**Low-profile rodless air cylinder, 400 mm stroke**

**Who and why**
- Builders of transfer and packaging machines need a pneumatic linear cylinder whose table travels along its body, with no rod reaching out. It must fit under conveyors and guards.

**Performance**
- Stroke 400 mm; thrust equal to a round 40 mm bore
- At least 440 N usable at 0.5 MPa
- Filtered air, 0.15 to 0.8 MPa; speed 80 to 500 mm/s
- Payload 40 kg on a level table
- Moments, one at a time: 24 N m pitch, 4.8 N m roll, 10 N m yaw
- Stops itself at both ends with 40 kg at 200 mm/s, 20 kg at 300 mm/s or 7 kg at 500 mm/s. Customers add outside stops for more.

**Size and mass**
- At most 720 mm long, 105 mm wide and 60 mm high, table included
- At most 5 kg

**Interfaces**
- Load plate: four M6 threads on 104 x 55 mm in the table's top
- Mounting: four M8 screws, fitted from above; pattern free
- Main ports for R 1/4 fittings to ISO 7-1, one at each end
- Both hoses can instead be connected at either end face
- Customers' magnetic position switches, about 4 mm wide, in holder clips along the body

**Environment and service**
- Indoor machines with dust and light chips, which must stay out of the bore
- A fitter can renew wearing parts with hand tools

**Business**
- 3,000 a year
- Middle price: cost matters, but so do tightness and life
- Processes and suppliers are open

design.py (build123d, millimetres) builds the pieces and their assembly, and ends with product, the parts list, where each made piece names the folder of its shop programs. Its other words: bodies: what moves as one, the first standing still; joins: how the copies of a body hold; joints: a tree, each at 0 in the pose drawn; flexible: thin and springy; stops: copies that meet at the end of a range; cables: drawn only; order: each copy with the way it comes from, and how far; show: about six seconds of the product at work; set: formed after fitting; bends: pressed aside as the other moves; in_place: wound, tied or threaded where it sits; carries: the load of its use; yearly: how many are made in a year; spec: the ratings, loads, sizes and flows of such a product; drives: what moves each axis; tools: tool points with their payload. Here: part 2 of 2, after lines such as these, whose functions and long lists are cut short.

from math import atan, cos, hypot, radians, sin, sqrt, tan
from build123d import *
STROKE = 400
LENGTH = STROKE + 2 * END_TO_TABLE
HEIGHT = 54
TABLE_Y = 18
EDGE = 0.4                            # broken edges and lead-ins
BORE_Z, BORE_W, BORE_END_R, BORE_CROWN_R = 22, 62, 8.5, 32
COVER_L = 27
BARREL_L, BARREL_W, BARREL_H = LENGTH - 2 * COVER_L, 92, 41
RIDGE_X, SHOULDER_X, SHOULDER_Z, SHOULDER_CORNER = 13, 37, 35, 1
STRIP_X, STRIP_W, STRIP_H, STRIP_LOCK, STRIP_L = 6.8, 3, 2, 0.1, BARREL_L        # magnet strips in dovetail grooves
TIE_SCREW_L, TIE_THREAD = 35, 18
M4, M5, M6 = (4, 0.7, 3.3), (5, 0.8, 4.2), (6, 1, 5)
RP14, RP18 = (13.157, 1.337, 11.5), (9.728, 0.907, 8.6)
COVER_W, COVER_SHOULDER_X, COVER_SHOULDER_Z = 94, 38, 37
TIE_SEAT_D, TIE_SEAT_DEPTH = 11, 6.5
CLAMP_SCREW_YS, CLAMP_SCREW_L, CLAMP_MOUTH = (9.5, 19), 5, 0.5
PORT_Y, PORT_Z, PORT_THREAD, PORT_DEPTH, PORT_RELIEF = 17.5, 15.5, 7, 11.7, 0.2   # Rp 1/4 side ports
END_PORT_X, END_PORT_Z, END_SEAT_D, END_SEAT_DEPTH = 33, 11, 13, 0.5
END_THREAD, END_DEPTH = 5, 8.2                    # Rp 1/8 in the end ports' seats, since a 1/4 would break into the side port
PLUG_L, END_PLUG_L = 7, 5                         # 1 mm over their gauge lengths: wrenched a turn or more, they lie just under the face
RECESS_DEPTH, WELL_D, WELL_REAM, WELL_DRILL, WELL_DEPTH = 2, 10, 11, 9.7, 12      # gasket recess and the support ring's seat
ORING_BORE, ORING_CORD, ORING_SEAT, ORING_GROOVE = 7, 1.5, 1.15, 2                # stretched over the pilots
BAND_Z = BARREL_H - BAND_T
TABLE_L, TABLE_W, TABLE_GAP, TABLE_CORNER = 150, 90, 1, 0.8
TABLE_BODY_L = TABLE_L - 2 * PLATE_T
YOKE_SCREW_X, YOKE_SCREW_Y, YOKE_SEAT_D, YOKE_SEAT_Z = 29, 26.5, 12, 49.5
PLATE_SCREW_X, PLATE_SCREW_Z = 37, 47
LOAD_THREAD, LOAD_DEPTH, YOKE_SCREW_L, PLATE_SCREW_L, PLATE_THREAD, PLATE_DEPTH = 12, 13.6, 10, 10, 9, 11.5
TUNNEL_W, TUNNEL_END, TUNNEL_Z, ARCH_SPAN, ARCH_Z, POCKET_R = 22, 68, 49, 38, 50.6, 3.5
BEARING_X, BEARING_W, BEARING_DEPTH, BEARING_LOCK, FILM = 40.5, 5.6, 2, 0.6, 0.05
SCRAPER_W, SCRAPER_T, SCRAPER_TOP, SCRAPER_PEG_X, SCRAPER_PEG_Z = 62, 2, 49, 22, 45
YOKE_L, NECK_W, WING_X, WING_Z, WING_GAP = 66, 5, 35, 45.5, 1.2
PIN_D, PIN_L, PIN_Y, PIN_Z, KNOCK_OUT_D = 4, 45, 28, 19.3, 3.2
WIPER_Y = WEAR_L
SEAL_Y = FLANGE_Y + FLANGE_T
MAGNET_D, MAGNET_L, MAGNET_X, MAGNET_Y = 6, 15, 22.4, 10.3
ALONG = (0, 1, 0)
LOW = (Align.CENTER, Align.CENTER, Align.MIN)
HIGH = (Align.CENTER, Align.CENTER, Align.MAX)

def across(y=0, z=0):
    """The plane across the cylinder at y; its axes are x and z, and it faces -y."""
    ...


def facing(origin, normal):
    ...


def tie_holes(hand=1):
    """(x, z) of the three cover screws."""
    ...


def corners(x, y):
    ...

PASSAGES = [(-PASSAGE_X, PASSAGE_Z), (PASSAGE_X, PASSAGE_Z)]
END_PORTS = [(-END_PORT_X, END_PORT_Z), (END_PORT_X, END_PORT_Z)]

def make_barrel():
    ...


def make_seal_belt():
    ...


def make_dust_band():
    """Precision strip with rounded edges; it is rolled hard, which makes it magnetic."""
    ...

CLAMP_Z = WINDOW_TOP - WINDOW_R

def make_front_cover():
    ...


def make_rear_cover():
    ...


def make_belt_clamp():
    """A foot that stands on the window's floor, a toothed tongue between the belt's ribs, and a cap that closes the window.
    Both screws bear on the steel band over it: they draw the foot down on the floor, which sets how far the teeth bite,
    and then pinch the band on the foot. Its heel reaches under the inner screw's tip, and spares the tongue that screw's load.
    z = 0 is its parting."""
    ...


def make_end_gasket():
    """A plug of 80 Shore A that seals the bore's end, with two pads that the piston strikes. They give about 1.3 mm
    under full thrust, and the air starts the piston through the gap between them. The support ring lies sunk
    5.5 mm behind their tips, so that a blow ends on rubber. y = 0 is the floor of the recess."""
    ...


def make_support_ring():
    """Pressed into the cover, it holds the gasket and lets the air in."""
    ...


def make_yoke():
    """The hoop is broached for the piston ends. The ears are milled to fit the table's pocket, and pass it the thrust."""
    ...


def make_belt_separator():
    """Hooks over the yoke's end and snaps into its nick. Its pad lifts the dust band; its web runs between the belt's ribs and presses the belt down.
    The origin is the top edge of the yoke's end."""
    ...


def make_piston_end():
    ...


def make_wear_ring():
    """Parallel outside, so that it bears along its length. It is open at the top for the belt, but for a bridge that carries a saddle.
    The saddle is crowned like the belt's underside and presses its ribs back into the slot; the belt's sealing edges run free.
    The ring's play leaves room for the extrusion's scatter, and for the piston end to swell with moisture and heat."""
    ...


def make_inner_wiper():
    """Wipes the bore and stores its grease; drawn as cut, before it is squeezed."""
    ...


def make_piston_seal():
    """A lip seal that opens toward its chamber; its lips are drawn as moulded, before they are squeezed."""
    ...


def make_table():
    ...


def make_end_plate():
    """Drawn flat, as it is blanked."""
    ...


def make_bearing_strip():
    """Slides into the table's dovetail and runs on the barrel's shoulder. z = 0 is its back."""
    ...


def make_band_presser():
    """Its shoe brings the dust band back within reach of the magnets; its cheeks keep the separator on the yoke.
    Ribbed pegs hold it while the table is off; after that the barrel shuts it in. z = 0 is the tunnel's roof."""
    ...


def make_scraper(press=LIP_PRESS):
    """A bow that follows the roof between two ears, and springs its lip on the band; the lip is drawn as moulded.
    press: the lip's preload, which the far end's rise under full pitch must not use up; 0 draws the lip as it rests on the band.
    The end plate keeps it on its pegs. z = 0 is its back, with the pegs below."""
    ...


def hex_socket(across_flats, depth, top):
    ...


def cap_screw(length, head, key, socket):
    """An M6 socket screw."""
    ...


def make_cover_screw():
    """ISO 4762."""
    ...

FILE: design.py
def make_table_screw():
    """DIN 7984, with a low head."""
    return cap_screw(YOKE_SCREW_L, head=4, key=4, socket=3)


def make_plate_screw():
    """ISO 7380 M5."""
    with BuildPart() as screw:
        with BuildSketch(Plane.XZ):
            with BuildLine():
                Polyline((1.9, 2.75), (0, 2.75), (0, -PLATE_SCREW_L), (1.9, -PLATE_SCREW_L), (2.5, 0.6 - PLATE_SCREW_L), (2.5, 0), (4.75, 0), (4.75, 0.4))
                RadiusArc((4.75, 0.4), (1.9, 2.75), -6)
            make_face()
        revolve(axis=Axis.Z)
        add(hex_socket(3, 1.65, 2.75), mode=Mode.SUBTRACT)
    return screw.part


def make_clamp_screw():
    """ISO 4026 M4."""
    with BuildPart() as screw:
        Cylinder(M4[0] / 2, CLAMP_SCREW_L, align=HIGH)
        chamfer(screw.edges().sort_by(Axis.Z)[0], 0.75)
        add(hex_socket(2, 1.5, 0), mode=Mode.SUBTRACT)
    return screw.part


def pipe_plug(thread, length, key):
    """A socket plug with a taper thread, drawn plain at its gauge diameter."""
    with BuildPart() as plug:
        Cylinder(thread[0] / 2, length, align=HIGH)
        chamfer(plug.edges().filter_by(GeomType.CIRCLE), thread[1] / 2)
        add(hex_socket(key, length - 2, 0), mode=Mode.SUBTRACT)
    return plug.part


def make_port_plug():
    return pipe_plug(RP14, PLUG_L, key=6)


def make_end_plug():
    return pipe_plug(RP18, END_PLUG_L, key=5)


def make_magnet_strip():
    """Stock rubber magnet, which holds the dust band down with some 0.05 N a millimetre; drawn before the groove squeezes it."""
    with BuildPart() as strip:
        Box(STRIP_W, STRIP_L, STRIP_H, align=LOW)
    return strip.part


def make_spring_pin():
    """ISO 8752, as fitted."""
    with BuildPart() as pin:
        Cylinder(PIN_D / 2, PIN_L)
        chamfer(pin.edges().filter_by(GeomType.CIRCLE), EDGE)
        Cylinder(PIN_D / 2 - 0.8, PIN_L, mode=Mode.SUBTRACT)
        Box(PIN_D, 0.4, PIN_L, align=(Align.MIN, Align.CENTER, Align.CENTER), mode=Mode.SUBTRACT)
    return pin.part


def make_o_ring():
    with BuildPart() as ring:
        Torus((ORING_BORE + ORING_CORD) / 2, ORING_CORD / 2)
    return ring.part


def make_magnet():
    """A neodymium rod, magnetised along its axis: about 4 mT in the switch groove."""
    with BuildPart() as magnet:
        Cylinder(MAGNET_D / 2, MAGNET_L, align=LOW)
        chamfer(magnet.edges().filter_by(GeomType.CIRCLE), 0.15)
    return magnet.part


# ---------------------------------------------------------------- assembly
if __name__ == "__main__":
    def at(origin, normal):
        return facing(origin, normal).location

    turns = [Location((0, 0, 0), (0, 0, angle)) for angle in (180, 0)]      # toward the front, toward the rear
    ends = [Location((0, -LENGTH / 2, 0)), Location((0, LENGTH / 2, 0), (0, 0, 180))]
    slide = Location((0, TABLE_Y, 0))
    halves = [slide * turn for turn in turns]
    pistons = [half * Location((0, YOKE_L / 2, BORE_Z)) for half in halves]
    OUT = (0, -1, 0)

    magnet_strip, gasket, support_ring, clamp = make_magnet_strip(), make_end_gasket(), make_support_ring(), make_belt_clamp()
    piston_end, wear_ring, wiper, seal, separator = make_piston_end(), make_wear_ring(), make_inner_wiper(), make_piston_seal(), make_belt_separator()
    plate, bearing, presser, scraper = make_end_plate(), make_bearing_strip(), make_band_presser(), make_scraper(press=0)
    cover_screw, table_screw, plate_screw, clamp_screw = make_cover_screw(), make_table_screw(), make_plate_screw(), make_clamp_screw()
    plug, end_plug, pin, o_ring, magnet = make_port_plug(), make_end_plug(), make_spring_pin(), make_o_ring(), make_magnet()

    assembly = Compound(children=[
        Location() * make_barrel(),  # Barrel-1
        *[Location((x, 0, BAND_Z - STRIP_H)) * magnet_strip for x in (-STRIP_X, STRIP_X)],  # Magnet strip
        Location() * make_seal_belt(),  # Seal belt-1
        Location() * make_dust_band(),  # Dust band-1
        ends[0] * make_front_cover(),  # Front cover-1
        ends[1] * make_rear_cover(),  # Rear cover-1
        *[end * Location((0, COVER_L - RECESS_DEPTH, BORE_Z)) * gasket for end in ends],  # End gasket
        *[end * at((0, COVER_L - RECESS_DEPTH, BORE_Z), ALONG) * support_ring for end in ends],  # Support ring
        *[end * at((x, COVER_L - ORING_SEAT / 2, z), ALONG) * o_ring for end in ends for x, z in PASSAGES],  # Passage O-ring
        *[end * at((x, END_SEAT_DEPTH + EDGE, z), OUT) * end_plug for end in ends for x, z in END_PORTS],  # End plug
        *[at((EDGE - COVER_W / 2, side * (LENGTH / 2 - PORT_Y), PORT_Z), (-1, 0, 0)) * plug for side in (-1, 1)],  # Port plug
        *[end * at((x, TIE_SEAT_DEPTH, z), OUT) * cover_screw for end, hand in zip(ends, (1, -1)) for x, z in tie_holes(hand)],  # Cover screw
        *[end * Location((0, 0, CLAMP_Z)) * clamp for end in ends],  # Belt clamp
        *[end * Location((0, y, BARREL_H + CLAMP_SCREW_L)) * clamp_screw for end in ends for y in CLAMP_SCREW_YS],  # Clamp screw
        slide * make_yoke(),  # Yoke-1
        *[place * piston_end for place in pistons],  # Piston end
        *[place * wear_ring for place in pistons],  # Wear ring
        *[place * Location((0, WIPER_Y, 0)) * wiper for place in pistons],  # Inner wiper
        *[place * Location((0, SEAL_Y, 0)) * seal for place in pistons],  # Piston seal
        *[place * at((MAGNET_X, MAGNET_Y - MAGNET_L / 2, -MAGNET_D / 2), ALONG) * magnet for place in pistons],  # Sensing magnet
        *[half * at((0, PIN_Y, PIN_Z), (1, 0, 0)) * pin for half in halves],  # Spring pin
        *[half * Location((0, YOKE_L / 2, WING_Z)) * separator for half in halves],  # Belt separator
        slide * make_table(),  # Table-1
        *[slide * Location((x, 0, SHOULDER_Z + TABLE_GAP + BEARING_DEPTH)) * bearing for x in (-BEARING_X, BEARING_X)],  # Bearing strip
        *[half * Location((0, 0, TUNNEL_Z)) * presser for half in halves],  # Band presser
        *[slide * turn * across(SCRAPER_T - TABLE_BODY_L / 2).location * scraper for turn in turns[::-1]],  # Scraper
        *[slide * turn * across(-TABLE_BODY_L / 2).location * plate for turn in turns[::-1]],  # End plate
        *[half * at((x, TABLE_L / 2, PLATE_SCREW_Z), ALONG) * plate_screw for half in halves for x in (-PLATE_SCREW_X, PLATE_SCREW_X)],  # Plate screw
        *[slide * Location((x, y, YOKE_SEAT_Z)) * table_screw for x, y in corners(YOKE_SCREW_X, YOKE_SCREW_Y)],  # Table screw
    ])


def copies(name, *numbers):
    return [f"{name}-{n}" for n in numbers]


def pair(name):
    return copies(name, 1, 2)


def air(port, end):
    """The way from a port to the chamber at that end."""
    return {"of": "air", "bar": 10 * TOP_PRESSURE, "in": port, "out": [0, end * STROKE / 2, BORE_Z], "bore": 4}


def moment(newton_metres, arm, way):
    """A moment on the table, as a force on a 100 mm arm from the middle of its top."""
    return {"on": "Table-1", "newtons": 10 * newton_metres, "way": way, "at": [100 * arm[0], TABLE_Y + 100 * arm[1], HEIGHT + 100 * arm[2]]}


def male(thread, length):
    return [{"male": True, "d": thread[0], "pitch": thread[1], "from": [0, 0, 0], "to": [0, 0, -length]}]


def piston_steps(n):
    way = [0, 1 if n == 1 else -1, 0]      # from the yoke's side
    return [{"put": [f"Piston end-{n}"]},
            {"put": [f"Sensing magnet-{n}"], "from": [0, 0, -1], "travel": 15},
            {"put": [f"Inner wiper-{n}"], "from": way, "travel": 70},
            {"put": [f"Wear ring-{n}"], "from": way, "travel": 70},
            {"put": [f"Piston seal-{n}"], "from": [0, -way[1], 0], "travel": 15}]


def cover_steps(n, name):
    inward = [0, 1 if n == 1 else -1, 0]
    return [{"put": [name]},
            {"put": [f"End gasket-{n}"], "from": inward, "travel": 15},
            {"put": [f"Support ring-{n}"], "from": inward, "travel": 20},
            {"put": copies("Passage O-ring", 2 * n - 1, 2 * n), "from": inward, "travel": 5},
            {"put": copies("End plug", 2 * n - 1, 2 * n), "from": [0, -inward[1], 0], "travel": 12},
            {"put": [f"Port plug-{n}"], "from": [-1, 0, 0], "travel": 12}]


FRONT, REAR, UP, DOWN = [0, -1, 0], [0, 1, 0], [0, 0, 1], [0, 0, -1]
TRAVEL = [-STROKE / 2 - TABLE_Y, STROKE / 2 - TABLE_Y]
PRESSURE, TOP_PRESSURE = 0.5, 0.8                           # MPa
PISTON_AREA, PAYLOAD = 1257, 40                             # mm2; kg, level
# The bumpers take 1 J a blow: the full payload may arrive at 200 mm/s, 20 kg at 300 and 7 kg at 500. With full thrust behind it
# such a blow squeezes them 3.4 mm, with 2.6 kN. More needs the optional stop blocks and shock absorbers in the upper flank grooves.
PITCH, ROLL, YAW = 24, 4.8, 10                              # N m that the table bears, one at a time
THRUST, TOP_THRUST = round(PRESSURE * PISTON_AREA), int(TOP_PRESSURE * PISTON_AREA)
MOVING = ["Yoke-1", "Table-1", *copies("Plate screw", 1, 2, 3, 4), *copies("Table screw", 1, 2, 3, 4),
          *[copy for name in ("Piston end", "Wear ring", "Inner wiper", "Piston seal", "Sensing magnet", "Spring pin", "Belt separator",
                              "Bearing strip", "Band presser", "Scraper", "End plate") for copy in pair(name)]]

product = {
    "name": "Low-profile rodless air cylinder, 40 mm bore, 400 mm stroke",
    "yearly": 3000,
    "pieces": {
        "Barrel": {"folder": "barrel", "material": "aluminium 6063-T6", "finish": "anodised aluminium"},
        "Front cover": {"folder": "front_cover", "material": "aluminium 6061-T6", "finish": "anodised aluminium"},
        "Rear cover": {"folder": "rear_cover", "material": "aluminium 6061-T6", "finish": "anodised aluminium"},
        "Table": {"folder": "table", "material": "aluminium 6063-T6", "finish": "nickel"},
        "End plate": {"folder": "end_plate", "material": "structural steel S355", "finish": "nickel"},
        "Yoke": {"folder": "yoke", "material": "stainless steel 304", "finish": "stainless steel"},
        "Piston end": {"folder": "piston_end", "material": "PA6-GF30", "finish": "black plastic"},
        "Wear ring": {"folder": "wear_ring", "material": "acetal (POM)", "finish": "white plastic"},
        "Inner wiper": {"folder": "inner_wiper", "material": "felt", "finish": "grey felt"},      # resin-bonded fibre
        "Piston seal": {"folder": "piston_seal", "material": "rubber NBR", "finish": "black rubber"},
        "Belt separator": {"folder": "belt_separator", "material": "acetal (POM)", "finish": "white plastic"},
        "Bearing strip": {"folder": "bearing_strip", "material": "acetal (POM)", "finish": "black plastic"},
        "Band presser": {"folder": "band_presser", "material": "acetal (POM)", "finish": "black plastic"},
        "Scraper": {"folder": "scraper", "material": "PA6", "finish": "black plastic"},
        # extruded straight; its wave is elastic and comes only when it is threaded through the piston
        "Seal belt": {"folder": "seal_belt", "material": "TPU", "finish": "#d8d0b0 plastic", "flexible": True, "set": True},
        "Dust band": {"folder": "dust_band", "material": "stainless spring steel 301", "finish": "stainless steel", "flexible": True},
        "End gasket": {"folder": "end_gasket", "material": "rubber NBR", "finish": "black rubber"},
        "Support ring": {"folder": "support_ring", "material": "aluminium 6061-T6", "finish": "anodised aluminium"},
        "Belt clamp": {"folder": "belt_clamp", "material": "PBT-GF30", "finish": "light grey plastic"},
        "Magnet strip": {"bought": f"flexible ferrite magnet strip {STRIP_W} x {STRIP_H}, two poles on one face, {STRIP_L} long",
                         "material": "rubber", "finish": "black rubber", "grams": 13},
        # all screws go in with medium-strength thread locker: cover and table screws at 6 N m, clamp screws at 0.3 N m
        "Cover screw": {"bought": f"ISO4762 M6x{TIE_SCREW_L}", "finish": "nickel"},
        "Table screw": {"bought": f"low head socket cap screw DIN 7984 M6x{YOKE_SCREW_L}", "material": "steel", "finish": "nickel", "grams": 4,
                        "threads": male(M6, YOKE_SCREW_L)},
        "Plate screw": {"bought": f"ISO7380 M5x{PLATE_SCREW_L}", "finish": "nickel"},
        "Clamp screw": {"bought": f"ISO4026 M4x{CLAMP_SCREW_L}", "finish": "blackened steel"},
        "Port plug": {"bought": f"short hexagon socket pipe plug R1/4 x {PLUG_L}, with thread sealant", "material": "steel", "finish": "nickel", "grams": 6,
                      "threads": male(RP14, PLUG_L)},
        "End plug": {"bought": f"short hexagon socket pipe plug R1/8 x {END_PLUG_L}, with thread sealant", "material": "steel", "finish": "nickel", "grams": 2.3,
                     "threads": male(RP18, END_PLUG_L)},
        "Spring pin": {"bought": f"slotted spring pin ISO 8752 {PIN_D}x{PIN_L}", "material": "spring steel", "finish": "blackened steel", "grams": 2.7},
        "Passage O-ring": {"bought": f"ORING {ORING_BORE}x{ORING_CORD}", "material": "rubber NBR"},
        "Sensing magnet": {"bought": f"MAGNET {MAGNET_D}x{MAGNET_L}"},
    },
    "bodies": {"frame": ["Barrel-1"], "slide": MOVING},
    "joins": [
        *[[f"Support ring-{n}", name, "press"] for n, name in ((1, "Front cover-1"), (2, "Rear cover-1"))],
        *[[pin, "Yoke-1", "press"] for pin in pair("Spring pin")],
        *[[piece, "Table-1", "press"] for piece in pair("Band presser")],
        *[[separator, "Yoke-1", "snap"] for separator in pair("Belt separator")],
        *[["Dust band-1", strip, "magnet"] for strip in pair("Magnet strip")],
    ],
    "joints": [{"name": "stroke", "type": "slide", "on": "frame", "moves": "slide", "at": [0, TABLE_Y, BORE_Z], "axis": [0, 1, 0], "range": TRAVEL}],
    # the range ends where the nose touches the pads; they give a little more under thrust
    "stops": [{"joint": "stroke", "at": TRAVEL[n - 1], "between": [f"Piston end-{n}", f"End gasket-{n}"]} for n in (1, 2)],
    "bends": [*[["Seal belt-1", piece] for piece in ["Yoke-1", *pair("Belt separator"), *pair("Piston end"), *pair("Wear ring"), *pair("Piston seal")]],
              *[["Dust band-1", piece] for piece in ["Yoke-1", "Table-1", *pair("End plate"), *pair("Belt separator"), *pair("Band presser"), *pair("Scraper")]]],
    "drives": [{"joint": "stroke", "by": ["Barrel-1", "Piston end-1"], "rated": THRUST, "peak": TOP_THRUST, "speed": 500, "brake": False}],
    "tools": [{"on": "Table-1", "at": [0, TABLE_Y, HEIGHT], "payload_kg": PAYLOAD}],
    "carries": [{"on": ["Table-1"], "newtons": round(9.81 * PAYLOAD)}],
    "order": [
        {"group": "front piston", "steps": piston_steps(1)},
        {"group": "rear piston", "steps": piston_steps(2)},
        {"group": "piston", "steps": [
            {"put": ["Yoke-1"]},
            {"put": ["Belt separator-1"], "from": FRONT, "travel": 25},
            {"put": ["Belt separator-2"], "from": REAR, "travel": 25},
            # on the bench the belt goes through the open hoop, and the piston ends are pressed in under it
            {"put": ["Seal belt-1"], "in_place": "threaded"},
            {"put": ["@front piston"], "from": FRONT, "travel": 40},
            {"put": ["@rear piston"], "from": REAR, "travel": 40},
            {"put": pair("Spring pin"), "from": [1, 0, 0], "travel": 55}]},
        {"group": "table", "steps": [
            {"put": ["Table-1"]},
            {"put": pair("Bearing strip"), "from": FRONT, "travel": TABLE_L},
            {"put": pair("Band presser"), "from": DOWN, "travel": 20},
            {"put": ["Scraper-1"], "from": FRONT, "travel": 10},
            {"put": ["Scraper-2"], "from": REAR, "travel": 10},
            {"put": ["End plate-1"], "from": FRONT, "travel": 10},
            {"put": copies("Plate screw", 1, 2), "from": FRONT, "travel": 12},
            {"put": ["End plate-2"], "from": REAR, "travel": 10},
            {"put": copies("Plate screw", 3, 4), "from": REAR, "travel": 12}]},
        {"group": "front end", "steps": cover_steps(1, "Front cover-1")},
        {"group": "rear end", "steps": cover_steps(2, "Rear cover-1")},
        {"put": ["Barrel-1"]},
        {"put": pair("Magnet strip"), "from": UP, "travel": 5},
        # the piston takes the belt in with it; one stroke each way then lays the belt in its seat
        {"put": ["@piston"], "from": REAR, "travel": LENGTH},
        {"put": ["Dust band-1"], "from": UP, "travel": 20},
        {"put": ["@table"], "from": UP, "travel": 30},
        {"put": copies("Table screw", 1, 2, 3, 4), "from": UP, "travel": 18},
        {"put": ["@front end"], "from": FRONT, "travel": 40},
        {"put": copies("Cover screw", 1, 2, 3), "from": FRONT, "travel": 45},
        {"put": ["@rear end"], "from": REAR, "travel": 40},
        {"put": copies("Cover screw", 4, 5, 6), "from": REAR, "travel": 45},
        {"put": ["Belt clamp-1"], "from": FRONT, "travel": 30},
        {"put": ["Belt clamp-2"], "from": REAR, "travel": 30},
        {"put": copies("Clamp screw", 1, 2, 3, 4), "from": UP, "travel": 8},
    ],
    "show": [{"move": {"stroke": TRAVEL[1]}, "seconds": 1}, {"move": {"stroke": TRAVEL[0]}, "seconds": 1.5},
             {"move": {"stroke": TRAVEL[1]}, "seconds": 1.5}, {"move": {"stroke": TRAVEL[0]}, "seconds": 1.5}, {"move": {"stroke": 0}, "seconds": 1}],
    # Supply: filtered air at 0.15 to 0.8 MPa from the host's five-port valve, to the two open ports on the +x flank.
    # Either end's two plugged ports reach both chambers through the barrel's passages.
    # There is no electric rail, board or lead; the piston's magnets serve the host's switches in the flank grooves,
    # and the host's dump valve is the stop circuit.
    "cables": [],
    "spec": {
        "size": [COVER_W, LENGTH, HEIGHT], "grams": 4300,      # an estimate: 2.3 kg and 0.25 kg for each 50 mm of stroke
        "mates": [*[[cover, size] for cover in ("Front cover-1", "Rear cover-1") for size in ("G1/4", "G1/8")], ["Table-1", "M6"]],
        "work": [{"drive": "stroke", "by": "fluid", "out": "stroke", "travel": STROKE, "newtons": round(0.7 * THRUST), "rated": THRUST}],
        "loads": [{"in": "Barrel-1", "bar": 10 * TOP_PRESSURE}, {"joint": "stroke", "newtons": TOP_THRUST},
                  {"on": "Table-1", "newtons": round(9.81 * PAYLOAD), "way": DOWN},
                  moment(PITCH, UP, REAR), moment(ROLL, UP, [1, 0, 0]), moment(YAW, REAR, [1, 0, 0])],
        "flows": [*[air([COVER_W / 2 - 2, end * (LENGTH / 2 - PORT_Y), PORT_Z], end) for end in (-1, 1)],
                  *[air([end * END_PORT_X, end * (LENGTH / 2 - END_DEPTH + 1), END_PORT_Z], -end) for end in (-1, 1)]],
    },
}
